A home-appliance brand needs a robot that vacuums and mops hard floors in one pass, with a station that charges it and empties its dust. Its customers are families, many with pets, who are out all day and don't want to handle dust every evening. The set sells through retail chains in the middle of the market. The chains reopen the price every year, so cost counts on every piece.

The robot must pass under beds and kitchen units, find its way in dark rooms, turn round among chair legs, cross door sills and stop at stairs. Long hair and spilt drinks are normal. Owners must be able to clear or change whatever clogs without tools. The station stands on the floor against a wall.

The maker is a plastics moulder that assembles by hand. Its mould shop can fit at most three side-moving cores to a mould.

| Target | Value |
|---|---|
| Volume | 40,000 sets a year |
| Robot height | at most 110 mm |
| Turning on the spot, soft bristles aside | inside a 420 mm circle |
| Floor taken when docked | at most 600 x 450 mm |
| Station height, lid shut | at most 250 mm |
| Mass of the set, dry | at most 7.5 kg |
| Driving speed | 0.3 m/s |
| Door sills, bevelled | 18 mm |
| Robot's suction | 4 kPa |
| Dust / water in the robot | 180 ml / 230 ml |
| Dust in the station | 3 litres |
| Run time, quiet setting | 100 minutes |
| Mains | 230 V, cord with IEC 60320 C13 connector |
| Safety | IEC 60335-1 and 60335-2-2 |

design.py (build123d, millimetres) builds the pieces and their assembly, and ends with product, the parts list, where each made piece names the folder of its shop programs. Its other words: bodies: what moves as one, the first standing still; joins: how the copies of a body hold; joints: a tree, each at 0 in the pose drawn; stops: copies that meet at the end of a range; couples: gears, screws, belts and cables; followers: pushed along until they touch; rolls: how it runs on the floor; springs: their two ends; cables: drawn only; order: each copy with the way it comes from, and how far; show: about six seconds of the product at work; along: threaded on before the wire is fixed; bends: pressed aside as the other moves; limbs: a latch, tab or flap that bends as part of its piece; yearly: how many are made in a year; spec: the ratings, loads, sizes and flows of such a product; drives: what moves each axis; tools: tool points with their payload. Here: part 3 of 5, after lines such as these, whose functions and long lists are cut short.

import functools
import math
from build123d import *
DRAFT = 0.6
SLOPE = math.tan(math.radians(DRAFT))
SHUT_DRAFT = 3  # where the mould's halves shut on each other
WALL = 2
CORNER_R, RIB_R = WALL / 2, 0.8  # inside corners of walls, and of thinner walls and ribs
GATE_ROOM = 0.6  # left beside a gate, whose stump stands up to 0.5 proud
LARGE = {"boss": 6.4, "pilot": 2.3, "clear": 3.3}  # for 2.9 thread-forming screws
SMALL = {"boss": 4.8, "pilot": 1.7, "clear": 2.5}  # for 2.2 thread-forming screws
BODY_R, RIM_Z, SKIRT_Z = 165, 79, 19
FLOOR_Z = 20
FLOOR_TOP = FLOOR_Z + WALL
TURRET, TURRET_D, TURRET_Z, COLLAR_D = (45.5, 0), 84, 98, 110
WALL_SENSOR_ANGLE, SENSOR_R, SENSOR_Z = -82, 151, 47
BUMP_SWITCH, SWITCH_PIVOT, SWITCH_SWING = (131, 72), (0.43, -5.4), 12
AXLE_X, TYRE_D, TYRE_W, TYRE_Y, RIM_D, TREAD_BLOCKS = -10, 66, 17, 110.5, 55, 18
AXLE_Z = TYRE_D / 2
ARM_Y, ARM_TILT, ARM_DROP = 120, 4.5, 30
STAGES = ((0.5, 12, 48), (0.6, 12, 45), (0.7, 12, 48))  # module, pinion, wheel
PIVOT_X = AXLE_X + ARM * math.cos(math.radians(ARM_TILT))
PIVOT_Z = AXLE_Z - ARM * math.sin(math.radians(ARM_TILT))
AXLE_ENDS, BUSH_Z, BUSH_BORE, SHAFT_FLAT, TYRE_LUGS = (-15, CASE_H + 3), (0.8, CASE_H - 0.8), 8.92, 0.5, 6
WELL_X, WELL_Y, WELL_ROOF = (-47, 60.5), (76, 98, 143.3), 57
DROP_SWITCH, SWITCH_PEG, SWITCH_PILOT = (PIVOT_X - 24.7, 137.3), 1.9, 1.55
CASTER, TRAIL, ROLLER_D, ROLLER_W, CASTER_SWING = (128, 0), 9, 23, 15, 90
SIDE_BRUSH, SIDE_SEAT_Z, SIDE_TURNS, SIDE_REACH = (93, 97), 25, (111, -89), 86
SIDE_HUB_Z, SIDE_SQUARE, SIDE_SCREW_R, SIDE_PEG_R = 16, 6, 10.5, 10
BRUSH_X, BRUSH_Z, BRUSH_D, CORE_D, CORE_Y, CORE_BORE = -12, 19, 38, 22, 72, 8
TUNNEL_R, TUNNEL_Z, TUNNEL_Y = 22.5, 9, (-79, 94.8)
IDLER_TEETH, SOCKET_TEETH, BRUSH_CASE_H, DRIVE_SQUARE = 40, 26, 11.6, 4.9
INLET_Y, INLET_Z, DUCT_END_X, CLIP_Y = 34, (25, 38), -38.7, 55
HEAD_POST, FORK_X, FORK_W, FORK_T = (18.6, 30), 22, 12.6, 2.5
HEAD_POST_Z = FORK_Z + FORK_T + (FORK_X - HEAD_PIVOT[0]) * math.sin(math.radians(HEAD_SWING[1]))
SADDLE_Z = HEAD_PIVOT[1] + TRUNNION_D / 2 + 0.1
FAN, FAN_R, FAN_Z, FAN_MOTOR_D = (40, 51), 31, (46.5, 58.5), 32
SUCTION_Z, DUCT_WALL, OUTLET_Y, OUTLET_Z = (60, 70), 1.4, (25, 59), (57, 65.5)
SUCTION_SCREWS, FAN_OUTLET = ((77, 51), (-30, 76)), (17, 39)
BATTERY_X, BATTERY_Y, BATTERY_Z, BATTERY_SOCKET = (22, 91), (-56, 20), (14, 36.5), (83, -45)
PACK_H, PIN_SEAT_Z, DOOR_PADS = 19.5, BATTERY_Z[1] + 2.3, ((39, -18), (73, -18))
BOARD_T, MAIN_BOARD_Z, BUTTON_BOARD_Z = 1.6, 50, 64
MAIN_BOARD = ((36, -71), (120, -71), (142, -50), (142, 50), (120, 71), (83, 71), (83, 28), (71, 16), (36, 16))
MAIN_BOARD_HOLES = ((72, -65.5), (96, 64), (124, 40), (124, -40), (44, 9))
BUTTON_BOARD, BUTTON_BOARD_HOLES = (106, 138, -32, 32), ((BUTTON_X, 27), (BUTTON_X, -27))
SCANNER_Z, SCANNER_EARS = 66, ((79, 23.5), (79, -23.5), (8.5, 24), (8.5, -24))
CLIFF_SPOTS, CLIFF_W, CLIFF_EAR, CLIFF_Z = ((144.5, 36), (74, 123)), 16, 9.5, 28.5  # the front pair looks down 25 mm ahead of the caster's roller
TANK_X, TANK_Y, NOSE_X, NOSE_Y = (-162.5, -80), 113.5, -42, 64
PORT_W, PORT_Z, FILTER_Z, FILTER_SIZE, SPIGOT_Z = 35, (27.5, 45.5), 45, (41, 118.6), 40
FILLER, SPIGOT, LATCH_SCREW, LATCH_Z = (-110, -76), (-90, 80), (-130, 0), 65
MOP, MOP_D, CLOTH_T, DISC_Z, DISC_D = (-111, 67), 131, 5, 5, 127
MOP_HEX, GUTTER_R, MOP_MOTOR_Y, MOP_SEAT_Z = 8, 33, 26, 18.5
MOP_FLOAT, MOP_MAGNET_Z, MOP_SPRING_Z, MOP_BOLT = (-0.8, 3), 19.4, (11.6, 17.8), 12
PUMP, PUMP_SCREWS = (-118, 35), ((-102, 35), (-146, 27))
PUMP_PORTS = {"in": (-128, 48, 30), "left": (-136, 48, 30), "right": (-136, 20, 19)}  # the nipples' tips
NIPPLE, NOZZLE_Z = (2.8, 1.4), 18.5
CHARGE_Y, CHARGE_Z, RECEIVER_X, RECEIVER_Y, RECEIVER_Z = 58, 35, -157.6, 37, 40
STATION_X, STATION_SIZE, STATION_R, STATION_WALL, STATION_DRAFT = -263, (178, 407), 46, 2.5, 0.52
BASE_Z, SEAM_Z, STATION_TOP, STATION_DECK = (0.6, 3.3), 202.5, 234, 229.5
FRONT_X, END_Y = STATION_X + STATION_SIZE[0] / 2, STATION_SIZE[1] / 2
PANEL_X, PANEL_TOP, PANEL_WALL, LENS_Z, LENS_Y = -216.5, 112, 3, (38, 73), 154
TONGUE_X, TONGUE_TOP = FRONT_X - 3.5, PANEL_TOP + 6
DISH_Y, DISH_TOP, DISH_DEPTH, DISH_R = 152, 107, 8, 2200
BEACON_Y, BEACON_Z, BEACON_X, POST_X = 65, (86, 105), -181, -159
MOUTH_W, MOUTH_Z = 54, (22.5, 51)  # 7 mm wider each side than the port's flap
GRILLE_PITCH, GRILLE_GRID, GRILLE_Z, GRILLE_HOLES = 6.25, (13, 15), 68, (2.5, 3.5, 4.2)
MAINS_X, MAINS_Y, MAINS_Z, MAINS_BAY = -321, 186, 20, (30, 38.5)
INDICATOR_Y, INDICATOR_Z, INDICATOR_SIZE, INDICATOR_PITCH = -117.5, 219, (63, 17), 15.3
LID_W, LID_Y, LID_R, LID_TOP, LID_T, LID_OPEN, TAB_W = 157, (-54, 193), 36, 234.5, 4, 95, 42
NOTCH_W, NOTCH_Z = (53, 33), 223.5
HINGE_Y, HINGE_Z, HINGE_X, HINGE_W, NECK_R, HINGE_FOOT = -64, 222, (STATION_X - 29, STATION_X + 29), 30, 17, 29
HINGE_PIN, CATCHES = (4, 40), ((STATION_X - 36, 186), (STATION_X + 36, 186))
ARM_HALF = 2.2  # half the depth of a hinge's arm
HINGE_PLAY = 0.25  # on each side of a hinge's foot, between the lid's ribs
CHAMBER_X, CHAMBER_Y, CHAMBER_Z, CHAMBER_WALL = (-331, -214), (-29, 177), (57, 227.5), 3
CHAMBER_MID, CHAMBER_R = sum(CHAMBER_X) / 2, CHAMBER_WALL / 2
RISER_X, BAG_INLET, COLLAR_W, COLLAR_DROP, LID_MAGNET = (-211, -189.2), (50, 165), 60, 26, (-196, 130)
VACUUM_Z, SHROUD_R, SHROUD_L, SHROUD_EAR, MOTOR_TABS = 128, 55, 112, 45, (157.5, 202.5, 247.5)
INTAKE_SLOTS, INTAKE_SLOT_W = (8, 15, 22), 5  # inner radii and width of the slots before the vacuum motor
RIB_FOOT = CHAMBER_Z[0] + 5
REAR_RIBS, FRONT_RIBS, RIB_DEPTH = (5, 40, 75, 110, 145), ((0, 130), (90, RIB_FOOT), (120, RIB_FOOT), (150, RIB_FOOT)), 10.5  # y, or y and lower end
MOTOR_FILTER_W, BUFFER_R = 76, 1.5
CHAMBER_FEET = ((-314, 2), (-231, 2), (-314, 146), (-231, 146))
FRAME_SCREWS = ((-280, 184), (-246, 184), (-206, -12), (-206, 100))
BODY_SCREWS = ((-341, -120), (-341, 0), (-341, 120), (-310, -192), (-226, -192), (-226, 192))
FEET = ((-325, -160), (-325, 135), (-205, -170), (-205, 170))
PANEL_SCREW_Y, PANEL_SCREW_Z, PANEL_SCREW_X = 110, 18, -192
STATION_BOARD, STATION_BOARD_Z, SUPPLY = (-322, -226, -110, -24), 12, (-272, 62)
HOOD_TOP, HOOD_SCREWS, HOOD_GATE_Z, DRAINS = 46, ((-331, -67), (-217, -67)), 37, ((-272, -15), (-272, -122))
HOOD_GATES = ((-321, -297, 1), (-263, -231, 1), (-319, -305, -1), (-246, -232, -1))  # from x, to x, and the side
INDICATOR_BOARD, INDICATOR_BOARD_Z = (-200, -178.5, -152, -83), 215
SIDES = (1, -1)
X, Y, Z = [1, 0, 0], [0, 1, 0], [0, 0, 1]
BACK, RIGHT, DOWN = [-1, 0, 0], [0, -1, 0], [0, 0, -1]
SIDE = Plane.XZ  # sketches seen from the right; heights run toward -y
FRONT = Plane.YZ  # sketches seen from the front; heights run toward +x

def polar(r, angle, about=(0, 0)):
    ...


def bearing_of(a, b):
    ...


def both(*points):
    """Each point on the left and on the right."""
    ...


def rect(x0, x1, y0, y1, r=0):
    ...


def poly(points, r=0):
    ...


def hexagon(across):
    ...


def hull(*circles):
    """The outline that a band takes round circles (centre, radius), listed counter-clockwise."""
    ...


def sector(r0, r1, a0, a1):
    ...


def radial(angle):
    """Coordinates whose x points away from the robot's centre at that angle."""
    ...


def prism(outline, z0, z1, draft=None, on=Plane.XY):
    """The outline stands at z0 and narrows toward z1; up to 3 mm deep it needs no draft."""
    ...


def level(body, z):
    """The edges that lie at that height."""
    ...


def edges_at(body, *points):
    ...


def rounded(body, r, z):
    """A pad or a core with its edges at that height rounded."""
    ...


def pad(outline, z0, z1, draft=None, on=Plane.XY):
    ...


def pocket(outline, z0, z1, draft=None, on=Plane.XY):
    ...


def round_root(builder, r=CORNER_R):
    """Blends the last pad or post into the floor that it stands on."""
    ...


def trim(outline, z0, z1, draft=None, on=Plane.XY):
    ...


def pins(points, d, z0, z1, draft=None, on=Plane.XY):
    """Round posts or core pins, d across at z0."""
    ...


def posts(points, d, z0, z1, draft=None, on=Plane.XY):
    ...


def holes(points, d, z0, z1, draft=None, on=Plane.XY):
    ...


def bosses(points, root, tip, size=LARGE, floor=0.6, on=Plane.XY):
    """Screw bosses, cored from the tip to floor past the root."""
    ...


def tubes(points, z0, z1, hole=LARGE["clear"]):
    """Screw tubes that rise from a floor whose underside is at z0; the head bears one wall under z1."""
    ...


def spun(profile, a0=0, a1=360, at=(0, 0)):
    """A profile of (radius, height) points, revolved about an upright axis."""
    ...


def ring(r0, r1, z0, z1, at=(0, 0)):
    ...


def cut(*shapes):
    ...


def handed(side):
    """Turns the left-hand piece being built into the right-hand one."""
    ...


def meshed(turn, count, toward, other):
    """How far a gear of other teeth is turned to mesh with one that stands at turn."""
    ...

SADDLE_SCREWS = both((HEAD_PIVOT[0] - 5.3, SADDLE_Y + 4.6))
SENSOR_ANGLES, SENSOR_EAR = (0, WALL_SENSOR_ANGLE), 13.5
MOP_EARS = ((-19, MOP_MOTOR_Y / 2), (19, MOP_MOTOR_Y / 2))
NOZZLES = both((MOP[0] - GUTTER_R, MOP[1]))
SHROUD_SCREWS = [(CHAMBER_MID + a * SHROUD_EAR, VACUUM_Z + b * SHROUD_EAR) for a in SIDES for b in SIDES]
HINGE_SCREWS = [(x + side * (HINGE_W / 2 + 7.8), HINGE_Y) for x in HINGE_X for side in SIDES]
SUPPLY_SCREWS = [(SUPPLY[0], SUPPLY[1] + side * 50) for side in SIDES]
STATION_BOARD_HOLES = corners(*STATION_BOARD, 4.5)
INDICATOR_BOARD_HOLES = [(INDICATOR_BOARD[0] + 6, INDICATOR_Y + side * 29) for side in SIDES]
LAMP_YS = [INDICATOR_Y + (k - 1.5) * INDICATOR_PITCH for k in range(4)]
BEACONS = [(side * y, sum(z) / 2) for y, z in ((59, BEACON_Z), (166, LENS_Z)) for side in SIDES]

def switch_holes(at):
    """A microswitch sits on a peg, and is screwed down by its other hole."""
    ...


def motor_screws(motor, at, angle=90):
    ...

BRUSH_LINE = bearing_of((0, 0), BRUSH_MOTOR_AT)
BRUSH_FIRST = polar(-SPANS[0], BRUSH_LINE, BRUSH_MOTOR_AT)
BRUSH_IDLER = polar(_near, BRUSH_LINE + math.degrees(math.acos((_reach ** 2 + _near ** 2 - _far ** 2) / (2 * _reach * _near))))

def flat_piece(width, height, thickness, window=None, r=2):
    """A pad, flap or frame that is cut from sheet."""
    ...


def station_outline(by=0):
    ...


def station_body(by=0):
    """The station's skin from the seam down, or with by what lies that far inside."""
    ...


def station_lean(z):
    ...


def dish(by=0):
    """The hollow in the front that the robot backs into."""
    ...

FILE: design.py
def make_station_base():
    z0, z1 = BASE_Z
    with BuildPart() as base:
        pad(station_outline(station_lean(z1) + 0.2), z0, z1)
        chamfer(base.edges().group_by(Axis.Z)[0], 1)
        cut(dish())
        with BuildSketch() as lip:
            add(station_outline(4.5))
            add([station_outline(6), rect(PANEL_X - 3, 0, -300, 300), rect(-400, MAINS_X + 20, 150, 300)], mode=Mode.SUBTRACT)
        pad(lip.sketch, z1, z1 + 3)
        for y in (-140, -10, 130):
            pad(rect(-328, -219, y - 0.9, y + 0.9), z1, z1 + 5)
            round_root(base, RIB_R)
        # buttress that holds the riser against its seal
        pad(rect(RISER_X[0] - 12, RISER_X[0] - WALL, -1.2, 1.2), z1, MOUTH_Z[0])
        # cradle under the motor's shroud
        pad(rect(CHAMBER_MID - 25, CHAMBER_MID + 25, -132, -128.6), z1, VACUUM_Z - SHROUD_R + 6)
        for s in SIDES:
            pad(rect(CHAMBER_MID + s * 20 - 1.3, CHAMBER_MID + s * 20 + 1.3, -142, -118), z1, 45)
        roots = [(CHAMBER_MID + s * 20 + dx, y, 20) for s in SIDES for dx in (-1.2, 1.2) for y in (-131.8, -128.8)] + [(CHAMBER_MID, y, z1) for y in (-132, -128.6)]
        fillet(edges_at(base, *roots), CORNER_R)
        holes([(CHAMBER_MID, VACUUM_Z)], 2 * SHROUD_R - 1.9, 120, 140, 0, SIDE)
        for s in SIDES:
            pad(rect(PANEL_SCREW_X - 2.5, PANEL_SCREW_X, s * PANEL_SCREW_Y - 7, s * PANEL_SCREW_Y + 7), z1, PANEL_SCREW_Z + 5)
            pocket(rect(PANEL_SCREW_X - 4, PANEL_SCREW_X + 1, s * PANEL_SCREW_Y - 1.7, s * PANEL_SCREW_Y + 1.7), PANEL_SCREW_Z + 5, PANEL_SCREW_Z - 1.7)
        tubes(CHAMBER_FEET, z0, CHAMBER_Z[0] - 8)
        bosses([*BODY_SCREWS, *STATION_BOARD_HOLES, *SUPPLY_SCREWS, *HOOD_SCREWS], z1, STATION_BOARD_Z)
        holes(DRAINS, 4, z1, z0)
        posts(FEET, 15, z1, 5)
        holes(FEET, 11, z0, 3)
    return base.part


def hood_body(by=0):
    x0, x1, y0, y1 = STATION_BOARD
    return rounded(prism(rect(x0 - 4 + by, x1 + 4 - by, y0 - 4 + by, y1 + 4 - by, 4 - by), STATION_BOARD_Z, HOOD_TOP - by), CORNER_R + WALL - by, HOOD_TOP - by)


def hood_gates():
    _, _, y0, y1 = STATION_BOARD
    return [prism(rect(x0, x1, *((y1, y1 + 6) if side > 0 else (y0 - 6, y0))), STATION_BOARD_Z, HOOD_GATE_Z, SHUT_DRAFT) for x0, x1, side in HOOD_GATES]


def make_board_hood():
    """Keeps spilt water and the motor's dust off the mains board."""
    z = STATION_BOARD_Z
    with BuildPart() as hood:
        add(hood_body())
        pad(hull(*((screw, 5) for screw in HOOD_SCREWS)), z, z + WALL)
        cut(hood_body(WALL))
        holes(HOOD_SCREWS, LARGE["clear"], z, z + WALL)
        cut(*hood_gates())
    return hood.part


def grille_pins(side):
    """The holes shrink toward the grille's edge, and its corners are left out."""
    columns, rows = GRILLE_GRID
    out = []
    for i in range(columns):
        for k in range(rows):
            edges = sorted((min(i, columns - 1 - i), min(k, rows - 1 - k)))
            if edges != [0, 0]:
                d = GRILLE_HOLES[0 if edges == [1, 1] else min(edges[0], 2)]
                spot = (STATION_X + (i - (columns - 1) / 2) * GRILLE_PITCH, GRILLE_Z + (k - (rows - 1) / 2) * GRILLE_PITCH)
                out += pins([spot], d, -side * (END_Y + 20), -side * (END_Y - 4.5), 0, SIDE)
    return out


def mains_bay(by=0):
    half = MAINS_BAY[0] / 2 + by
    return prism(rect(MAINS_X - half, MAINS_X + half, MAINS_Y - by, END_Y + 9, 1 + by), BASE_Z[0], MAINS_BAY[1] + by)


def mains_window():
    """Cut-out for an IEC 60320 C14 inlet, 27.5 x 20."""
    return prism(rect(MAINS_X - 10.05, MAINS_X + 10.05, MAINS_Z - 13.8, MAINS_Z + 13.8), -END_Y - 20, 4 - MAINS_Y, 0, SIDE)


def panel_side(by=0):
    """The panel seen from the end; its upright edge leans with the draft."""
    foot = PANEL_X - 0.6 - by
    with BuildSketch() as view:
        Polygon((foot, 0), (0, 0), (0, PANEL_TOP + by), (foot + PANEL_TOP * SLOPE, PANEL_TOP + by), align=None)
        fillet(view.vertices().group_by(Axis.Y)[-1].sort_by(Axis.X)[0], 4 + by)
    return prism(view.sketch, -300, 300, 0, SIDE)


def shell_room():
    return station_body(STATION_WALL) - mains_bay(WALL)


def shelf_outline(x, y, grown=0):
    wall = (x - 9, y) if abs(y) < 150 else (x, y + math.copysign(9, y))
    return hull(((x, y), 5 + grown), (wall, 8 + grown))


def shelf_cores():
    """Steel that rises from below to form the undersides of the screw shelves."""
    inside = prism(station_outline(STATION_WALL + station_lean(STATION_BOARD_Z) - 0.2), 0, STATION_BOARD_Z)
    return [prism(shelf_outline(x, y, 0.7), 0, STATION_BOARD_Z, SHUT_DRAFT) & inside for x, y in BODY_SCREWS]


def make_station_shell():
    z, shelf = BASE_Z[1], STATION_BOARD_Z
    with BuildPart() as shell:
        add(station_body())
        pad(station_outline(1.35), SEAM_Z, SEAM_Z + 2.5)
        pocket(station_outline(STATION_WALL), SEAM_Z, SEAM_Z + 2.5)
        cut(shell_room())
        cut(mains_bay(), mains_window(), panel_side(0.3))
        pocket(station_outline(-5), z, 0)
        for x, y in BODY_SCREWS:
            add(prism(shelf_outline(x, y), shelf, shelf + 2.5) & station_body(1))
        cut(*shelf_cores())
        holes(BODY_SCREWS, LARGE["clear"], shelf, shelf + 2.5)
        cut(*grille_pins(1), *grille_pins(-1))
    return shell.part


def lens_seat(side, play=0.0):
    """The recess for a corner lens, or with play the lens itself."""
    view = rect(side * (LENS_Y + play), side * 230, LENS_Z[0] + play, LENS_Z[1] - play)
    with BuildPart() as seat:
        add(station_body(0 if play else -1))
        cut(station_body(1.4))
        trim(view, FRONT_X + 1, PANEL_X - 1, on=FRONT)
        if play:
            add(panel_side(0.3 - GATE_ROOM), mode=Mode.INTERSECT)
    return seat.part


def panel_room():
    return station_body(PANEL_WALL) - dish(PANEL_WALL)


def panel_edges():
    return prism(rect(-300, 300, BASE_Z[1] - 0.05, PANEL_TOP + 0.05), PANEL_X - 1, FRONT_X + 1, STATION_DRAFT, FRONT)


def panel_tongue(top=TONGUE_TOP):
    """Goes behind the shell's wall."""
    return prism(rect(-110, 110, DISH_TOP + 1, top), TONGUE_X, TONGUE_X - WALL, 0, FRONT)


def make_front_panel():
    back, (m0, m1) = FRONT_X - 1 - DISH_DEPTH - PANEL_WALL, MOUTH_Z
    contacts = [(s * CHARGE_Y, CHARGE_Z) for s in SIDES]
    with BuildPart() as panel:
        add(station_body())
        add(panel_side(), mode=Mode.INTERSECT)
        add(panel_edges(), mode=Mode.INTERSECT)
        cut(dish(), panel_room(), lens_seat(1), lens_seat(-1))
        pad(rect(-BEACON_Y, BEACON_Y, *BEACON_Z), back + 2.5, BEACON_X - 0.5, on=FRONT)
        add(panel_tongue())
        # spigot for the mouth
        pad(rect(-MOUTH_W / 2 - WALL, MOUTH_W / 2 + WALL, m0 - WALL, m1 + WALL, 6), back + 2, FRONT_X, on=FRONT)
        pad(rect(-MOUTH_W / 2 - 5, MOUTH_W / 2 + 5, m0 - 5, m1 + 5, 8), back + 1.5, back - 0.5, on=FRONT)
        pocket(rect(-MOUTH_W / 2, MOUTH_W / 2, m0, m1, 4), FRONT_X, back - 1, on=FRONT)
        # hollow posts for the charging contacts
        for y, z in contacts:
            pad(rect(y - 7.2, y + 7.2, z - 6.2, z + 6.2, 1.5), back + 2.5, POST_X, on=FRONT)
            pocket(rect(y - 5.3, y + 5.3, z - 4.3, z + 4.3, 1), back - 1, POST_X - 2.5, on=FRONT)
        holes(contacts, 6.1, POST_X, POST_X - 2.5, on=FRONT)
        for y, z in BEACONS:
            posts([(y, z)], 8.4, back + 1.5 if abs(y) < DISH_Y else FRONT_X - 4.2, back - 4.5, on=FRONT)
        holes(BEACONS, 5.25, back - 4.5, FRONT_X, 0.52, FRONT)
        bosses([(s * PANEL_SCREW_Y, PANEL_SCREW_Z) for s in SIDES], back + 4, PANEL_SCREW_X - 0.1, floor=0, on=FRONT)
    return panel.part


def make_corner_lens(side=1):
    with BuildPart() as lens:
        add(lens_seat(1, 0.15))
        handed(side)
    return lens.part


def make_beacon_lens():
    return flat_piece(2 * BEACON_Y, BEACON_Z[1] - BEACON_Z[0], 1.5, r=1)


def make_indicator_lens():
    return flat_piece(*INDICATOR_SIZE, 1, r=1)


def make_suction_mouth():
    """A silicone sleeve with one bellows fold and a lip that the docked robot presses back."""
    m0, m1 = MOUTH_Z
    rows = ((FRONT_X - 7, 2), (FRONT_X + 1, 2), (FRONT_X + 4, 3.8), (FRONT_X + 7, 1), (TANK_X[0] + 0.8, 0.6))  # x, and how far the bore stands off the passage

    def sleeve(by):
        return Solid.make_loft([(FRONT.offset(x) * rect(-MOUTH_W / 2 - g - by, MOUTH_W / 2 + g + by, m0 - g - by, m1 + g + by, 4 + g + by)).face().outer_wire() for x, g in rows], ruled=True)

    with BuildPart() as mouth:
        add(sleeve(1.2))
        cut(sleeve(-0.15))
    return mouth.part


def make_riser_seal():
    return flat_piece(MOUTH_W + 10, MOUTH_Z[1] - MOUTH_Z[0] + 10, 4, (MOUTH_W, MOUTH_Z[1] - MOUTH_Z[0]), 6)


def riser_outline(by=0):
    return hull(*(((s * (MOUTH_W / 2 - 14), sum(MOUTH_Z) / 2), 23 - by) for s in (-1, 1)), (BAG_INLET, 22 - by))


def make_riser():
    """Leads the dirt from the mouth up to the bag."""
    x0, x1 = RISER_X
    with BuildPart() as riser:
        pad(riser_outline(), x0, x1, on=FRONT)
        pocket(riser_outline(WALL), x0, x1 - WALL, on=FRONT)
        fillet(riser.edges().filter_by_position(Axis.X, x1 - WALL - 0.1, x1 + 0.1), CORNER_R)
        pocket(rect(-MOUTH_W / 2, MOUTH_W / 2, *MOUTH_Z, 4), x1, x1 - WALL, on=FRONT)
    return riser.part


def make_riser_cover():
    """Cemented to the bag chamber along two lands, so that the riser stiffens that wall."""
    x = RISER_X[0]
    with BuildPart() as cover:
        for s in SIDES:
            pad(hull(((10 + s * 13, 66), 1.2), ((41 + s * 13, 142), 1.2)), x - WALL, x - WALL - 3, on=FRONT)
        cut(chamber_body())
        pad(riser_outline(), x, x - WALL, on=FRONT)
        pad(riser_outline(WALL + 0.15), x, x + 1.5, on=FRONT)
        pocket(riser_outline(WALL + 1.4), x + 1.5, x, on=FRONT)
        posts([BAG_INLET], 36, x - WALL, CHAMBER_X[1] - 5, on=FRONT)
        holes([BAG_INLET], 32, CHAMBER_X[1] - 5, x, on=FRONT)
    return cover.part


def chamber_outline(by=0):
    return rect(CHAMBER_X[0] + by, CHAMBER_X[1] - by, CHAMBER_Y[0] + by, CHAMBER_Y[1] - by, 8 - by)


def chamber_body(by=0):
    floor = CHAMBER_Z[0] + by
    return rounded(prism(chamber_outline(by), CHAMBER_Z[1], floor, STATION_DRAFT), CHAMBER_R + CHAMBER_WALL - by, floor)


def chamber_windows():
    """A grille that keeps fingers from the motor while its filter is out."""
    slots = [sector(r, r + INTAKE_SLOT_W, 90 * k + 7, 90 * k + 83) for r in INTAKE_SLOTS for k in range(4)]
    return [prism(slot.moved(Location((CHAMBER_MID, VACUUM_Z))), 0.4 - CHAMBER_Y[0], -4.6 - CHAMBER_Y[0], on=SIDE) for slot in slots]


def make_bag_chamber():
    """Holds the bag against 18 kPa, and carries the motor on its end wall."""
    (x0, x1), (y0, y1), (z0, z1) = CHAMBER_X, CHAMBER_Y, CHAMBER_Z
    hub = (CHAMBER_MID, VACUUM_Z)
    with BuildPart() as chamber:
        add(chamber_body())
        pad(rect(x0 - 11, x1 + 14, y0 - 4.5, y1 + 12, 24), z1, z1 - CHAMBER_WALL)
        fillet(chamber.edges(Select.NEW), CORNER_R)
        # ribs on the long walls, drawn by the slides
        ribs = [(-1, x0, y, RIB_FOOT) for y in REAR_RIBS] + [(1, x1, y, low) for y, low in FRONT_RIBS]
        add([prism(rect(y - 1.2, y + 1.2, low, z1 - 1), x - way * 2, x + way * RIB_DEPTH, on=FRONT) for way, x, y, low in ribs])
        fillet(chamber.edges(Select.NEW).filter_by(lambda edge: edge.length > 50), CHAMBER_R)
        for x, y in CATCHES:
            pocket(hull(((x, y), 5.7), ((x, y + 9), 5.7)), z1, z1 - CHAMBER_WALL)
        posts(FRAME_SCREWS, LARGE["boss"], z1 - CHAMBER_WALL, z1 - 10)
        holes(FRAME_SCREWS, LARGE["pilot"], z1, z1 - 10)
        posts([hub], 65, -y0 - 2, -y0 + 10, on=SIDE)
        fillet(chamber.edges(Select.NEW), CHAMBER_R)
        seat, = pins([hub], 60.4, -y0 + 10, -y0 - 0.6, on=SIDE)
        cut(seat.fillet(CORNER_R, [seat.edges().sort_by(Axis.Y)[-1]]))
        bosses(SHROUD_SCREWS, -y0 - 1.6, -y0 + 9, floor=0, on=SIDE)
        cut(chamber_body(CHAMBER_WALL), *chamber_windows())
        holes([BAG_INLET], 36.1, x1 + 1, x1 - 4, 0, FRONT)
        bosses(CHAMBER_FEET, z0, z0 - 8)
        # rails and ledges for the motor's filter
        for s in SIDES:
            edge, wall, half = CHAMBER_MID + s * (MOTOR_FILTER_W / 2 - 0.3), y0 + 2.14, MOTOR_FILTER_W / 2
            rail = poly([(edge + s * out, wall + deep) for out, deep in ((0, -0.6), (3.4, -0.6), (3.4, 9.6), (-5, 9.6), (-5, 6.2), (0, 6.2))])
            add(prism(rail, z0 + CHAMBER_WALL, VACUUM_Z + half, STATION_DRAFT) & chamber_body(1))
            pad(rect(CHAMBER_MID + s * 14, CHAMBER_MID + s * 16.4, wall, wall + 7), z0 + CHAMBER_WALL, VACUUM_Z - half, STATION_DRAFT)
    return chamber.part


def holder_windows():
    """Core pins that form the undersides of the rails, with their lead-in."""
    view = poly([(-22, 0), (22, 0), (22, 4.3), (-14, 4.3), (-22, 5.8)])
    return [prism(view, -COLLAR_W, COLLAR_W, 0, FRONT) & prism(rect(s * (COLLAR_W / 2 - 5.5), s * (COLLAR_W / 2 + 0.6), -21, 21), 0, 6, SHUT_DRAFT) for s in SIDES]


def make_bag_holder():
    """Two rails that the bag's collar slides down, and the ledge on which it stops with its hole over the inlet."""
    half = COLLAR_W / 2
    with BuildPart() as holder:
        pad(rect(-half - 3.5, half + 3.5, -28, COLLAR_DROP + 3, 2), 0, 1.5)
        pad(rect(-half, half, COLLAR_DROP + 0.05, COLLAR_DROP + 2), 1.5, 5.9)
        holes([(0, 0)], 46.4, 0, 1.5)
        for s in SIDES:
            pad(rect(s * (half + 0.35), s * (half + 2.3), -20, 20), 1.5, 5.9)
            pad(rect(s * (half - 5), s * (half + 1), -19, 19), 4.3, 5.9)
        cut(*holder_windows())
    return holder.part


def make_bag_seal():
    with BuildPart() as seal:
        add(ring(18.1, 23, 0, 3))
    return seal.part


def make_motor_filter():
    """Open-cell and unglued: it slides out of its rails to be washed."""
    return flat_piece(MOTOR_FILTER_W, MOTOR_FILTER_W, 5, r=6)


def make_motor_shroud():
    """Built from its mouth along z."""
    ears = [(a * SHROUD_EAR, b * SHROUD_EAR) for a in SIDES for b in SIDES]
    with BuildPart() as shroud:
        posts([(0, 0)], 2 * SHROUD_R, 0, SHROUD_L)
        fillet(level(shroud, SHROUD_L), CORNER_R + WALL)
        for ear in ears:
            pad(hull((ear, 5), ((0, 0), 30)), 0, 2.5)
        holes([(0, 0)], 2 * SHROUD_R - 4, 0, SHROUD_L - WALL)
        holes(ears, LARGE["clear"], 0, 2.5)
        posts([(0, 0)], 36.4, SHROUD_L - WALL, SHROUD_L - 11)
        holes([(0, 0)], 32, SHROUD_L - 11, SHROUD_L - WALL)
        fillet(level(shroud, SHROUD_L - WALL), CORNER_R)
        for k in range(8):
            pocket(sector(23, 46, 45 * k + 6, 45 * k + 39), SHROUD_L, SHROUD_L - WALL)
    return shroud.part


def make_motor_ring():
    with BuildPart() as rubber:
        add(spun([(27, 0.3), (SHROUD_R - 1.9, 0.3), (SHROUD_R - 1.9, 17), (47.9, 17), (47.9, 5), (27, 5)]))
    return rubber.part


def make_motor_buffer():
    with BuildPart() as rubber:
        add(spun([(0, SHROUD_L - 1.6), (16.1, SHROUD_L - 1.6), (16.1, SHROUD_L - 12.5), (11.7, SHROUD_L - 12.5), (11.7, SHROUD_L - 6), (0, SHROUD_L - 6)]))
        fillet(level(rubber, SHROUD_L - 1.6), BUFFER_R)
    return rubber.part


def frame_recess(by=0):
    floor = STATION_DECK - by * 0.8
    return rounded(prism(rect(STATION_X - 82.5 - by, STATION_X + 82.5 + by, -197 - by, 197 + by, 40 + by), STATION_TOP, floor, 35), CORNER_R + by * 0.8, floor)


def finger_notch(by=0):
    (wide, narrow), z = NOTCH_W, NOTCH_Z - by
    view = poly([(STATION_X + s * half, h) for s, half, h in ((1, wide / 2 + 5.7 + by, STATION_TOP + 6), (-1, wide / 2 + 5.7 + by, STATION_TOP + 6), (-1, narrow / 2 + by / 2, z), (1, narrow / 2 + by / 2, z))], 2.5)
    return prism(view, -END_Y - 2, -END_Y - 2 + 30, 0, SIDE) & prism(rect(-400, 0, LID_Y[1] - 1 - by, 300), STATION_TOP + 7, z - 1)


def indicator_seat():
    (w, h), x = INDICATOR_SIZE, FRONT_X - 1.2
    return [prism(rect(INDICATOR_Y - w / 2 - 0.15, INDICATOR_Y + w / 2 + 0.15, INDICATOR_Z - h / 2 - 0.15, INDICATOR_Z + h / 2 + 0.15, 1), x, x + 20, 0, FRONT),
            *pins([(y, INDICATOR_Z) for y in LAMP_YS], 9.5, x + 1, x - 2, 0, FRONT)]


def make_top_frame():
    under, swing, seat, end = STATION_DECK - WALL, math.radians(LID_OPEN - 80), HINGE_PIN[0] / 2 + 0.1, HINGE_PIN[1] / 2 + 0.2
    stop_y = HINGE_Y + (under - HINGE_Z - ARM_HALF / math.cos(swing)) / math.tan(swing)
    with BuildPart() as frame:
        pad(station_outline(), SEAM_Z, STATION_TOP)
        fillet(frame.edges().group_by(Axis.Z)[-1], 0.8)
        cut(prism(station_outline(STATION_WALL), SEAM_Z, STATION_TOP - WALL) - frame_recess(2.5) - finger_notch(WALL))
        fillet(edges_at(frame, (STATION_X, LID_Y[1] - 3, under), (STATION_X, END_Y - STATION_WALL, NOTCH_Z - WALL)), CORNER_R)
        pocket(station_outline(1.2), SEAM_Z, SEAM_Z + 2.7)
        cut(frame_recess(), finger_notch(), *indicator_seat())
        pocket(chamber_outline(-3.3), under, STATION_DECK)
        posts(CATCHES, 10.7, under, STATION_DECK - 4.5)
        holes(CATCHES, 8.1, STATION_DECK, STATION_DECK - 3.05, 0)
        holes(FRAME_SCREWS, LARGE["clear"], under, STATION_DECK)
        bosses(INDICATOR_BOARD_HOLES, under, INDICATOR_BOARD_Z + BOARD_T)
        # saddles for the hinge pins; the slot's edge next to the pin stops the lid
        bosses(HINGE_SCREWS, under, HINGE_Z - seat)
        for x in HINGE_X:
            for s in SIDES:
                pad(rect(x + s * (HINGE_W / 2 + 0.4), x + s * (HINGE_W / 2 + 3), HINGE_Y - 7, HINGE_Y + 22), under, HINGE_Z - seat)
                fillet(edges_at(frame, (x + s * (HINGE_W / 2 + 3), HINGE_Y + 12, under)), CORNER_R)
            pocket(hull(((HINGE_Y, HINGE_Z), seat), ((HINGE_Y, HINGE_Z - 5), seat + 0.1)), x - end, x + end, 0, FRONT)
            pocket(rect(x - HINGE_W / 2 - 0.4, x + HINGE_W / 2 + 0.4, stop_y, HINGE_Y + HINGE_FOOT + GATE_ROOM), under, STATION_DECK)
    return frame.part


def lid_outline(by=0):
    return rect(STATION_X - LID_W / 2 + by, STATION_X + LID_W / 2 - by, LID_Y[0] + by, LID_Y[1] - by, LID_R - by)


def make_lid():
    """Thick enough to bear the vacuum without ribs. Its bead presses 1 mm into the gasket, and two magnets hold it so. Two ribs prop the chamber's rim from inside."""
    under, tab_z = LID_TOP - LID_T, LID_TOP - 2.2
    with BuildPart() as lid:
        pad(lid_outline(), tab_z, LID_TOP)
        fillet(lid.edges().group_by(Axis.Z)[-1], 1)
        pad(lid_outline(), tab_z, under)
        pad(poly([(STATION_X + s * half, y) for s, half, y in ((1, TAB_W / 2 + 3, LID_Y[1] - 3), (1, TAB_W / 2, END_Y), (-1, TAB_W / 2, END_Y), (-1, TAB_W / 2 + 3, LID_Y[1] - 3))], 1.2), tab_z, LID_TOP)
        pad(chamber_outline(-1.3) - chamber_outline(0.3), under, under - 1)
        for x in HINGE_X:
            for s in SIDES:
                pad(rect(x + s * (HINGE_W / 2 + HINGE_PLAY), x + s * (HINGE_W / 2 + HINGE_PLAY + 1.4), LID_Y[0] + 3, CHAMBER_Y[0] - 7), under, under - 0.6)
        for way, x in zip(SIDES, CHAMBER_X):
            pad(rect(x + way * (CHAMBER_WALL + 0.1), x + way * (CHAMBER_WALL + 2.5), CHAMBER_Y[0] + 24, CHAMBER_Y[1] - 16), under, CHAMBER_Z[1] - 2.5, 4)
        holes(FRAME_SCREWS, 7, under, under + 1.7)
        posts(CATCHES, 10.7, under, STATION_DECK)
        holes(CATCHES, 8.1, STATION_DECK, STATION_DECK + 3.1, 0)
        posts([LID_MAGNET], 8.8, under, STATION_DECK + 0.4)
        holes([LID_MAGNET], 6.1, STATION_DECK + 0.4, STATION_DECK + 3.4)
    return lid.part


def make_lid_hinge():
    """A goose neck that swings the lid clear of the deck, built about its pin."""
    top = LID_TOP - LID_T - HINGE_Z
    with BuildPart() as hinge:
        with BuildSketch() as view:
            add(sector(NECK_R - 2, NECK_R + 2.4, -80, 25))
            add(hull(((0, 0), ARM_HALF), (polar(NECK_R + 0.2, -80), ARM_HALF)))
            Circle(HINGE_PIN[0] / 2 + 2.4)
            add(rect(NECK_R - 3.5, HINGE_FOOT, top - 2.6, top))
            add(poly([(NECK_R + 1, top - 4.2), (HINGE_FOOT, top - 2.8), (HINGE_FOOT, top - 2), (NECK_R, top - 2)]))
        for s in SIDES:
            pad(view.sketch, 0, s * HINGE_W / 2)
            holes([(0, 0)], HINGE_PIN[0] + 0.45, s * HINGE_W / 2, 0)
    return hinge.part


def make_lid_gasket():
    """Soft EPDM sponge, on the chamber's rim."""
    w, h = CHAMBER_X[1] - CHAMBER_X[0], CHAMBER_Y[1] - CHAMBER_Y[0]
    return flat_piece(w + 6, h + 6, 3, (w - 4, h - 4), 11)


# ---------------------------------------------------------------- bare boards

def bare_board(outline, mounting, d):
    with BuildPart() as board:
        pad(outline, 0, BOARD_T)
        holes(mounting, d, 0, BOARD_T)
    return board.part


def make_main_board():
    return bare_board(poly(MAIN_BOARD), MAIN_BOARD_HOLES, 3.2)


def make_button_board():
    return bare_board(rect(*BUTTON_BOARD), BUTTON_BOARD_HOLES, 2.7)


def make_station_board():
    return bare_board(rect(*STATION_BOARD), STATION_BOARD_HOLES, 3.2)


def make_indicator_board():
    return bare_board(rect(*INDICATOR_BOARD), INDICATOR_BOARD_HOLES, 3.2)


# ---------------------------------------------------------------- bought parts

def rod(d, z0, z1, at=(0, 0)):
    posts([at], d, z0, z1, 0)


def bore(d, z0, z1, at=(0, 0)):
    holes([at], d, z0, z1, 0)


def block(x0, x1, y0, y1, z0, z1, r=0):
    pad(rect(x0, x1, y0, y1, r), z0, z1, 0)


def make_screw(d, length, tapping=True):
    head, high = (1.9 * d, 0.83 * d) if tapping else ({2: 4, 2.5: 5, 3: 5.6}[d], {2: 1.6, 2.5: 2.1, 3: 2.4}[d])
    tip = [(0.1 * d, -length), (d / 2, 0.8 * d - length)] if tapping else [(0.38 * d, -length), (d / 2, 0.12 * d - length)]
    with BuildPart() as screw:
        add(spun([(0, -length), *tip, (d / 2, 0), (head / 2, 0), (head / 2, 0.55 * high), (0.32 * head, high), (0, high)]))
        for angle in (0, 90):
            pocket(rect(-0.45 * d, 0.45 * d, -0.1 * d, 0.1 * d), high, 0.4 * high, 0, radial(angle))
    return screw.part


def make_nut(d, across, high):
    with BuildPart() as nut:
        pad(hexagon(across), 0, high)
        bore(d, 0, high)
    return nut.part


def make_sleeve(inner, outer, length):
    """Bushes, washers, bearing rings and the like."""
    with BuildPart() as sleeve:
        add(ring(inner / 2, outer / 2, 0, length))
    return sleeve.part


def make_dowel(d, length):
    with BuildPart() as dowel:
        rod(d, 0, length)
        chamfer(dowel.edges().filter_by(GeomType.CIRCLE), 0.2)
    return dowel.part


def make_grip_ring():
    """Split, so that it closes into its groove on the way through the socket."""
    with BuildPart() as grip:
        with BuildSketch(Plane.XZ), Locations((2.65, 0)):
            Circle(0.25)
        revolve(axis=Axis.Z, revolution_arc=295)
    return grip.part


def make_foot():
    with BuildPart() as foot:
        add(spun([(0, 0), (5, 0), (4.2, -3), (0, -3)]))
    return foot.part


def make_diode():
    with BuildPart() as diode:
        rod(5.8, 0, 1)
        rod(5, 1, 8.6)
        fillet(diode.edges().sort_by(Axis.Z)[-1], 2.4)
        for s in SIDES:
            block(s * 1, s * 1.5, -0.25, 0.25, 0, -4)
    return diode.part


def make_dock_receiver():
    with BuildPart() as receiver:
        rod(5, 0, 4.2)
        fillet(receiver.edges().sort_by(Axis.Z)[-1], 2)
        block(-3, 3, -3.5, 3.5, 0, -3.5)
        for x in (-2, 0, 2):
            block(x - 0.25, x + 0.25, -0.25, 0.25, -3.5, -6.5)
    return receiver.part


def make_can_motor(motor, encoder=False):
    """Its face lies on z = 0; the wheel motor has a Hall board and a socket on its tail."""
    with BuildPart() as can:
        rod(motor["d"], 0, -motor["length"])
        rod(motor["boss"], 0, 1.7)
        if encoder:
            rod(21, -motor["length"], -motor["length"] - 2.5)
            block(-2.2, 2.2, -11.5, -9.2, -motor["length"] - 2.5, -motor["length"] - 9.5)
        else:
            rod(10, -motor["length"], -motor["length"] - 2)
            for s in SIDES:
                block(7.5, 10, s * 1.3, s * 1.7, -motor["length"], -motor["length"] - 3)
        holes(motor_screws(motor, (0, 0)), motor["screw"], 0, -4, 0)
        bore(motor["shaft"] + 0.06, 2, -motor["length"] - 3)
        bore(motor["d"] - 5, -5, 4 - motor["length"])
    return can.part


def make_can_rotor(motor, encoder=False):
    with BuildPart() as rotor:
        rod(motor["shaft"], 6.4, -motor["length"] - (6 if encoder else 2))
        pocket(rect(motor["shaft"] / 2 - SHAFT_FLAT, 2, -2, 2), 6.4, 2.3, 0)
        rod(motor["d"] - 6, -5.1, 4.1 - motor["length"])
        if encoder:
            rod(14, -motor["length"] - 3.2, -motor["length"] - 6.2)
    return rotor.part


def make_side_gearmotor():
    z = SIDE_SEAT_Z + WALL
    with BuildPart() as motor:
        rod(30, z, z + 14)
        rod(24.4, z + 14, z + 34)
        for s in SIDES:
            block(s * 1.5, s * 2, -1.2, 1.2, z + 34, z + 36)
        holes([polar(SIDE_SCREW_R, a) for a in (0, 180)], 3, z, z + 5, 0)
        bore(8.06, z, z + 6)
        bore(11, z + 6, z + 8.2)
    return motor.part


def make_side_shaft():
    z, half = SIDE_SEAT_Z + WALL, SIDE_SQUARE / 2
    with BuildPart() as shaft:
        rod(8, z - 1.5, z + 6.1)
        rod(10.5, z + 6.1, z + 8.1)
        block(-half, half, -half, half, SIDE_HUB_Z + WALL, z - 1.5, 0.8)
        for s in SIDES:
            pocket(rect(s * (half - 0.55), s * 4, -4, 4), SIDE_HUB_Z + 6.6, SIDE_HUB_Z + 8.6, 0)
    return shaft.part


def make_mop_gearmotor():
    with BuildPart() as motor:
        pad(hull(((0, 0), 15), ((0, MOP_MOTOR_Y), 13)), 14, 26, 0)
        pad(hull(*((ear, 3.6) for ear in MOP_EARS)), MOP_SEAT_Z, MOP_SEAT_Z + WALL)
        holes(MOP_EARS, LARGE["clear"], MOP_SEAT_Z, MOP_SEAT_Z + WALL)
        rod(24.4, 26, 45, (0, MOP_MOTOR_Y))
        bore(12.06, 14, 22.8)
        bore(15, 22.8, 24.6)
    return motor.part

def make_mop_spindle():
    with BuildPart() as spindle:
        rod(12, DISC_Z + 2.6 - MOP_FLOAT[0], 22.9)
        rod(14.5, 22.9, 24.5)
        pocket(hexagon(MOP_HEX + 0.2), 8, MOP_MAGNET_Z, 0)
        bore(6.06, MOP_MAGNET_Z, MOP_MAGNET_Z + 3)
    return spindle.part


def make_pump():
    """One inlet, and a pumping tube for each mop, so that both get the same dose."""
    x, y = PUMP
    with BuildPart() as pump:
        posts([(y, 25)], 20, x + 11, x - 6, 0, FRONT)
        block(x - 22, x - 6, y - 11, y + 9, 14, 36, 2)
        pad(hull((PUMP_SCREWS[0], 3.6), ((x - 8, y), 3.6), (PUMP_SCREWS[1], 3.6)), MOP_SEAT_Z, MOP_SEAT_Z + WALL)
        holes(PUMP_SCREWS, LARGE["clear"], MOP_SEAT_Z, MOP_SEAT_Z + WALL)
        for px, tip, z in PUMP_PORTS.values():
            posts([(px, z)], NIPPLE[0], -y, -tip, 0, SIDE)
        for px, tip, z in PUMP_PORTS.values():
            holes([(px, z)], NIPPLE[1], math.copysign(2, tip - y) - y, -tip, 0, SIDE)
        (x0, _, high), _, (x1, _, low) = PUMP_PORTS.values()
        pocket(poly([(x0 + 1, high - 1), (x0 + 1, high + 1), (x1 - 1, high + 1), (x1 - 1, low - 1), (x1 + 1, low - 1), (x1 + 1, high - 1)]), -y - 1, -y + 1, 0, SIDE)
    return pump.part


def make_blower():
    (z0, z1), r, (inner, outer) = FAN_Z, FAN_R, FAN_OUTLET

    def outlet(by):
        return poly([(-42 - by, inner + by), (0, inner + by), (0, r - by), (-24, outer - by), (-42 - by, outer - by)])

    with BuildPart() as blower:
        rod(2 * r, z0, z1)
        pad(outlet(0), z0, z1, 0)
        rod(FAN_MOTOR_D, z0, z0 - 19)
        bore(2 * r - 2.4, z0 + 1.2, z1 - 1.2)
        pocket(outlet(1.2), z0 + 1.2, z1 - 1.2, 0)
        bore(23, z1 - 2, z1)
        bore(3.06, z0 + 2, z0 - 17)
        bore(22, z0 - 4, z0 - 14)
    return blower.part


def make_impeller(r, z0, z1, shaft, rotor):
    """Nine swept blades between two discs, on a shaft (diameter, end) with its rotor (diameter, from, to)."""
    way = math.copysign(0.8, z1 - z0)
    with BuildPart() as impeller:
        rod(2 * r, z0, z0 + way)
        add(ring(0.45 * r, r, z1 - way, z1))
        for k in range(9):
            pad(poly([polar(0.45 * r, 0), polar(r - 0.3, 42), polar(r - 0.3, 45), polar(0.45 * r, 6)]), z0, z1, 0, radial(40 * k))
        rod(shaft[0], z0, shaft[1])
        rod(*rotor)
    return impeller.part


def make_vacuum_motor():
    """Built along the shroud's z, with its inlet toward the bag."""
    with BuildPart() as motor:
        rod(98, 5, 43)
        fillet(motor.edges().sort_by(Axis.Z)[0], 3)
        rod(70, 43, 99)
        rod(24, 99, SHROUD_L - 6)
        for angle in MOTOR_TABS:
            pad(rect(28, 33, -0.4, 0.4), 99, 105, 0, radial(angle))
        bore(95, 6.5, 26)
        bore(34, 5, 7)
        bore(8.06, 26, 103)
        bore(38, 48, 92)
        holes([polar(42, 45 * k) for k in range(8)], 9, 26, 43, 0)
    return motor.part


def make_scanner_base():
    z = SCANNER_Z
    with BuildPart() as base:
        pad(hull((TURRET, 33), ((0, 0), 13)), z - 4, z + 1, 0)
        for ear in SCANNER_EARS:
            pad(hull((ear, 3.5), ((ear[0] * 0.8 + TURRET[0] * 0.2, ear[1] * 0.6), 4)), z - 2, z)
        holes(SCANNER_EARS, SMALL["clear"], z - 4, z)
        holes(SCANNER_EARS, 5.4, z, z + 1)
        holes(SCANNER_EARS, 4.8, z - 4, z - 2)
        rod(24, z - 4, z - 16)
        bore(2.06, z + 1, z - 8)
        bore(5, z - 6, z - 8)
        bore(30.06, z + 1, z - 1.5, TURRET)
        bore(34, z - 1.5, z - 3.2, TURRET)
    return base.part


def make_scanner_head():
    z = SCANNER_Z
    with BuildPart() as head:
        rod(33.5, z - 3.1, z - 1.6)
        rod(30, z - 1.6, z + 1.3)
        rod(64, z + 1.3, TURRET_Z - 4)
        fillet(head.edges().sort_by(Axis.Z)[-1], 2)
        cut(ring(31, 33, z + 2.2, z + 3.8))
        # laser and camera apertures
        pocket(hull(((-21, 84.5), 4.2), ((-11, 84.5), 4.2)), 18, 34, 0, FRONT)
        holes([(9, 84.5)], 8.5, 24, 34, 0, FRONT)
    return head.part


def make_scanner_pulley():
    z = SCANNER_Z
    with BuildPart() as pulley:
        rod(4.6, z - 7.9, z - 6.1)
        rod(2, z - 6.1, z + 1.3)
        rod(10, z + 1.3, z + 4.7)
        cut(ring(4, 6, z + 2.2, z + 3.8))
    return pulley.part


def make_scanner_belt():
    with BuildPart() as belt:
        pad(hull((TURRET, 32.2), ((0, 0), 5.2)), SCANNER_Z + 2.4, SCANNER_Z + 3.6)
        pocket(hull((TURRET, 31), ((0, 0), 4)), SCANNER_Z + 2.4, SCANNER_Z + 3.6)
    return belt.part


def make_battery():
    """Four 18650 cells side by side, with their protection board, in a sleeve."""
    y = sum(BATTERY_Y) / 2
    with BuildPart() as battery:
        pad(rect(y - 37.4, y + 37.4, BATTERY_Z[1] - PACK_H, BATTERY_Z[1], 9), BATTERY_X[0] + 0.6, BATTERY_X[1] - 0.6, 0, FRONT)
        fillet(battery.faces().filter_by(Axis.X).edges(), 1)
    return battery.part


def make_microswitch():
    with BuildPart() as switch:
        block(-6.5, 0, -6.4, 6.4, 0, 5.8)
        holes(switch_holes((0, 0)), 2.05, 0, 5.8, 0)
        for y in (-5, 0, 5):
            block(-9, -6.5, y - 0.4, y + 0.4, 2.6, 3.2)
    return switch.part


def make_switch_lever():
    with BuildPart() as lever:
        rod(0.8, 1, 4.8, SWITCH_PIVOT)
        pad(rect(0, 12.7, -0.15, 0.15).moved(Location(SWITCH_PIVOT, 90 - SWITCH_SWING)), 1, 4.8, 0)
    return lever.part


def make_cliff_sensor():
    with BuildPart() as sensor:
        block(-4.5, 4.5, -CLIFF_W / 2, CLIFF_W / 2, FLOOR_Z - 1.5, CLIFF_Z + WALL, 1)
        pad(hull(((-CLIFF_EAR, 0), 2.8), ((0, 0), 4)), CLIFF_Z, CLIFF_Z + WALL)
        bore(SMALL["clear"], CLIFF_Z, CLIFF_Z + WALL, (-CLIFF_EAR, 0))
        holes(both((0, CLIFF_W / 4)), 5, FLOOR_Z - 1.5, FLOOR_Z)
    return sensor.part


def make_range_sensor():
    z = SENSOR_Z + 12
    with BuildPart() as sensor:
        block(-3.5, 3.5, -10, 10, SENSOR_Z, z, 1)
        pad(hull(((0, SENSOR_EAR), 2.8), ((0, 0), 3.4)), z - WALL, z)
        bore(SMALL["clear"], z - WALL, z, (0, SENSOR_EAR))
        holes([(4.5, z - 6), (-4.5, z - 6)], 5, 3.5, 2, 0, FRONT)
    return sensor.part


def make_carpet_sensor_sleeve():
    with BuildPart() as sleeve:
        add(spun([(6.8, 14), (9.2, 14), (9.2, 28), (10.6, 28), (10.6, 29.5), (4, 29.5), (4, 26), (6.8, 26)]))
    return sleeve.part


def make_speaker():
    with BuildPart() as speaker:
        rod(15, 0, 3)
        rod(24, 3, 6)
        bore(20, 6, 5)
    return speaker.part


def snap_body(width, height, depth, wall):
    """A panel part's body behind z = 0, with two barbs that catch behind the wall."""
    block(-width / 2, width / 2, -height / 2, height / 2, 0, -depth)
    for s in SIDES:
        pad(poly([(s * width / 2, -wall), (s * (width / 2 + 0.7), -wall), (s * width / 2, -wall - 4)]), -2, 2, 0, SIDE)


def make_battery_socket():
    """Three sprung pins on which the pack's pads bear, so that the pack is changed through its door."""
    with BuildPart() as pins_block:
        snap_body(9.8, 13.8, 6.2, WALL + 0.05)
        block(-6.4, 6.4, -8.4, 8.4, 0, 0.8)
        posts([(x, 0) for x in (-3, 0, 3)], 1.8, 0.8, PIN_SEAT_Z - BATTERY_Z[1])
    return pins_block.part


def make_rocker():
    """KCD11, for a cut-out of 13.5 x 8.7."""
    with BuildPart() as rocker:
        snap_body(8.7, 13.5, 11, WALL + 0.05)
        block(-5.3, 5.3, -7.6, 7.6, 0, 1.5, 0.6)
        pad(poly([(-5.4, 1.5), (5.4, 1.5), (5.4, 2), (0, 2.4), (-5.4, 4.4)]), -3.4, 3.4, 0, FRONT)
        for y in (-3, 3):
            block(-1.8, 1.8, y - 0.3, y + 0.3, -11, -16)
    return rocker.part


def make_mains_inlet():
    """IEC 60320 C14, standing upright."""
    with BuildPart() as inlet:
        snap_body(20, 27.5, 18, WALL + 0.4)
        block(-11.3, 11.3, -15.3, 15.3, 0, 2.5, 2)
        pocket(poly([(-8.2, -12.2), (3.5, -12.2), (8.2, -7.5), (8.2, 7.5), (3.5, 12.2), (-8.2, 12.2)], 1.5), 2.5, -14.5, 0)
        for x, y in ((-2, -7), (-2, 7), (2, 0)):
            block(x - 2, x + 2, y - 1, y + 1, -0.5, -24)
    return inlet.part


def make_contact_block():
    """Nine sprung pins, in a notch of the tank bay's wall."""
    with BuildPart() as contacts:
        block(-79.2, -72, -12, 12, -4, 4)
        block(-76.7, -75.2, -14.5, 14.5, -4, 4)
        posts([(2.5 * k, 0) for k in range(-4, 5)], 1.4, -79.2, TANK_X[1] - 0.1, 0, FRONT)
    return contacts.part


def make_contact_pads():
    with BuildPart() as pads:
        block(TANK_X[1] - 0.1, TANK_X[1] - 7, -12.05, 12.05, -4.05, 4.05)
    return pads.part


def make_charging_contact():
    with BuildPart() as contact:
        rod(6, -14, 0)
        block(-6, 6, -5.5, 5.5, 0, 0.8, 1)
        for s in SIDES:
            pad(poly([(s * 2.7, -2.55), (s * 3.6, -2.55), (s * 2.7, -6.5)]), -0.8, 0.8, 0, SIDE)
        rod(3, 0.8, 4.1)
        fillet(contact.edges().sort_by(Axis.Z)[-1], 1.45)
    return contact.part


def make_filter():
    x, y = (size / 2 for size in FILTER_SIZE)
    with BuildPart() as hepa:
        block(-x, x, -y, y, 0, 8, 1)
        pocket(rect(1.5 - x, x - 1.5, -57, 57), 0, 8, 0)
        zigzag = [(-57.5 + 115 * k / 46, 0.6 + 6 * (k % 2)) for k in range(47)]
        pad(poly(zigzag + [(u, z + 0.9) for u, z in reversed(zigzag)]), 1.4 - x, x - 1.4, 0, FRONT)
    return hepa.part


def make_bag():
    (x0, x1), (y0, y1), (z0, z1) = CHAMBER_X, CHAMBER_Y, CHAMBER_Z
    y, z = BAG_INLET
    with BuildPart() as bag:
        for by, mode in ((0, Mode.ADD), (1, Mode.SUBTRACT)):
            floor = z0 + CHAMBER_WALL + by
            add(rounded(prism(rect(x0 + 5 + by, x1 - 10 - by, y0 + 12 + by, y1 - 5 - by, 9), floor, z1 - 3 - by, 0), 3 - by, floor), mode=mode)
        pad(rect(y - COLLAR_W / 2, y + COLLAR_W / 2, z - COLLAR_DROP, z + COLLAR_W - COLLAR_DROP, 3), x1 - 5.59, x1 - 7.59, on=FRONT)
        posts([BAG_INLET], 38, x1 - 7, x1 - 10.5, 0, FRONT)
        holes([BAG_INLET], 34, x1, x1 - 12, 0, FRONT)
    return bag.part


def make_power_supply():
    z = STATION_BOARD_Z
    with BuildPart() as supply:
        block(-24, 24, -43, 43, z, z + 27, 2)
        block(-8, 8, -55, 55, z, z + WALL, 2)
        holes([(0, 50), (0, -50)], LARGE["clear"], z, z + WALL)
    return supply.part


def course(start, end, *way):
    """The points of a cable or hose with its heading at each; start and end are a point and the direction out of it."""
    points = [Vector(*p) for p in (start[0], *way, end[0])]
    legs = [(b - a).normalized() for a, b in zip(points, points[1:])]
    return list(zip(points, [Vector(*start[1]), *((a + b).normalized() for a, b in zip(legs, legs[1:])), -Vector(*end[1])]))


def make_hose(start, end, *way):
    """Silicone, 2.5 x 4, pushed 3 mm onto a nipple at each end."""
    stations = course(start, end, *way)
    (first, out), (last, into) = stations[0], stations[-1]
    with BuildPart() as hose:
        with BuildLine():
            Line(first - 3 * out, first)
            for (a, u), (b, v) in zip(stations, stations[1:]):
                Bezier(a, a + u * (b - a).length / 3, b - v * (b - a).length / 3, b)
            Line(last, last + 3 * into)
        with BuildSketch(Plane(first - 3 * out, z_dir=out)):
            Circle(2)
            Circle(1.25, mode=Mode.SUBTRACT)
        sweep()
    return hose.part


def make_suction_hose():
    """Long enough to be pushed on while the mop plate stands a little off the tank."""
    return make_hose(((*SPIGOT, SPIGOT_Z), DOWN), (PUMP_PORTS["in"], Y), (-97, 76, 31.5), (-121, 62, 30.5))


def make_left_hose():
    return make_hose((PUMP_PORTS["left"], Y), ((*NOZZLES[0], NOZZLE_Z), Z), (-140.5, 61.5, 28.5))


def make_right_hose():
    return make_hose((PUMP_PORTS["right"], RIGHT), ((*NOZZLES[1], NOZZLE_Z), Z), (-135, -20, 20), (-132, -42, 29), (-139, -60, 31))


# ---------------------------------------------------------------- where the copies stand; of a pair, 1 is the left one

HERE = Location()


def at(point, z, turn=0):
    return Location((*point, z), (0, 0, turn))


def hung(point, z):
    """Upside down: a screw that goes in from below."""
    return Location((*point, z), (180, 0, 0))


def on(plane, point, height, turn=0):
    return plane.location * at(point, height, turn)


def against(plane, point, height):
    return plane.location * hung(point, height)


def copies(piece, places):
    return [place * piece for place in places]


ARMS = [Plane((AXLE_X, s * ARM_Y, AXLE_Z), (PIVOT_X - AXLE_X, 0, PIVOT_Z - AXLE_Z), (0, s, 0)) for s in SIDES]
ROLLER = SIDE.shift_origin((BRUSH_X, 0, BRUSH_Z))
GEARBOX = ROLLER.offset(-TUNNEL_Y[0])
SHROUD = SIDE.shift_origin((CHAMBER_MID, 0, VACUUM_Z)).offset(9 - CHAMBER_Y[0])
SWIVEL = at(CASTER, 0, CASTER_SWING)
SIDE_BRUSHES = [at(spot, 0, turn) for spot, turn in zip(both(SIDE_BRUSH), SIDE_TURNS)]
SWITCHES = [at(DROP_SWITCH, WELL_ROOF), hung(both(DROP_SWITCH)[1], WELL_ROOF + 5.8), at(BUMP_SWITCH, FLOOR_TOP), hung(both(BUMP_SWITCH)[1], FLOOR_TOP + 5.8)]
CHARGE_ANGLES = [180 - s * math.degrees(math.asin(CHARGE_Y / (BODY_R + 1.8))) for s in SIDES]
SECOND_TURN = meshed(0, STAGES[2][2], 0, STAGES[2][1])
FIRST_TURN = meshed(SECOND_TURN, STAGES[1][2], 0, STAGES[1][1])
PINION_TURN = meshed(FIRST_TURN, STAGES[0][2], 0, STAGES[0][1])
IDLER_TURN = meshed(0, SOCKET_TEETH, bearing_of((0, 0), BRUSH_IDLER), IDLER_TEETH)
BRUSH_FIRST_TURN = meshed(IDLER_TURN, IDLER_TEETH, bearing_of(BRUSH_IDLER, BRUSH_FIRST), STAGES[1][1])
BRUSH_PINION_TURN = meshed(BRUSH_FIRST_TURN, STAGES[0][2], BRUSH_LINE, STAGES[0][1])
INLET_MID, PORT_MID, MOUTH_MID = (0, sum(INLET_Z) / 2), (0, sum(PORT_Z) / 2), (0, sum(MOUTH_Z) / 2)
HEAD_SEATS = [*((p, SADDLE_Z) for p in SADDLE_SCREWS), (HEAD_POST, HEAD_POST_Z)]
OUTLET_MID = (sum(OUTLET_Y) / 2, sum(OUTLET_Z) / 2)


def in_arms(point, height, turn=0):
    return [on(arm, point, height, turn) for arm in ARMS]


def leaning(place, degrees=DRAFT):
    """Laid on a wall that has draft."""
    return place * Rotation(-degrees, 0, 0)


PORT_SEAT = leaning(against(FRONT, (0, PORT_MID[1] + 1), TANK_X[0] + 0.15), -DRAFT)
HOSE_CLIPS = [at(SPIGOT, SPIGOT_Z + 0.5), *(at(p, NOZZLE_Z - 2.5) for p in NOZZLES), *(on(SIDE, (x, z), math.copysign(1.5, y - PUMP[1]) - y - 1) for x, y, z in PUMP_PORTS.values())]
BAG_SEAT = leaning(against(FRONT, BAG_INLET, CHAMBER_X[1] - CHAMBER_WALL - 0.57), -STATION_DRAFT)
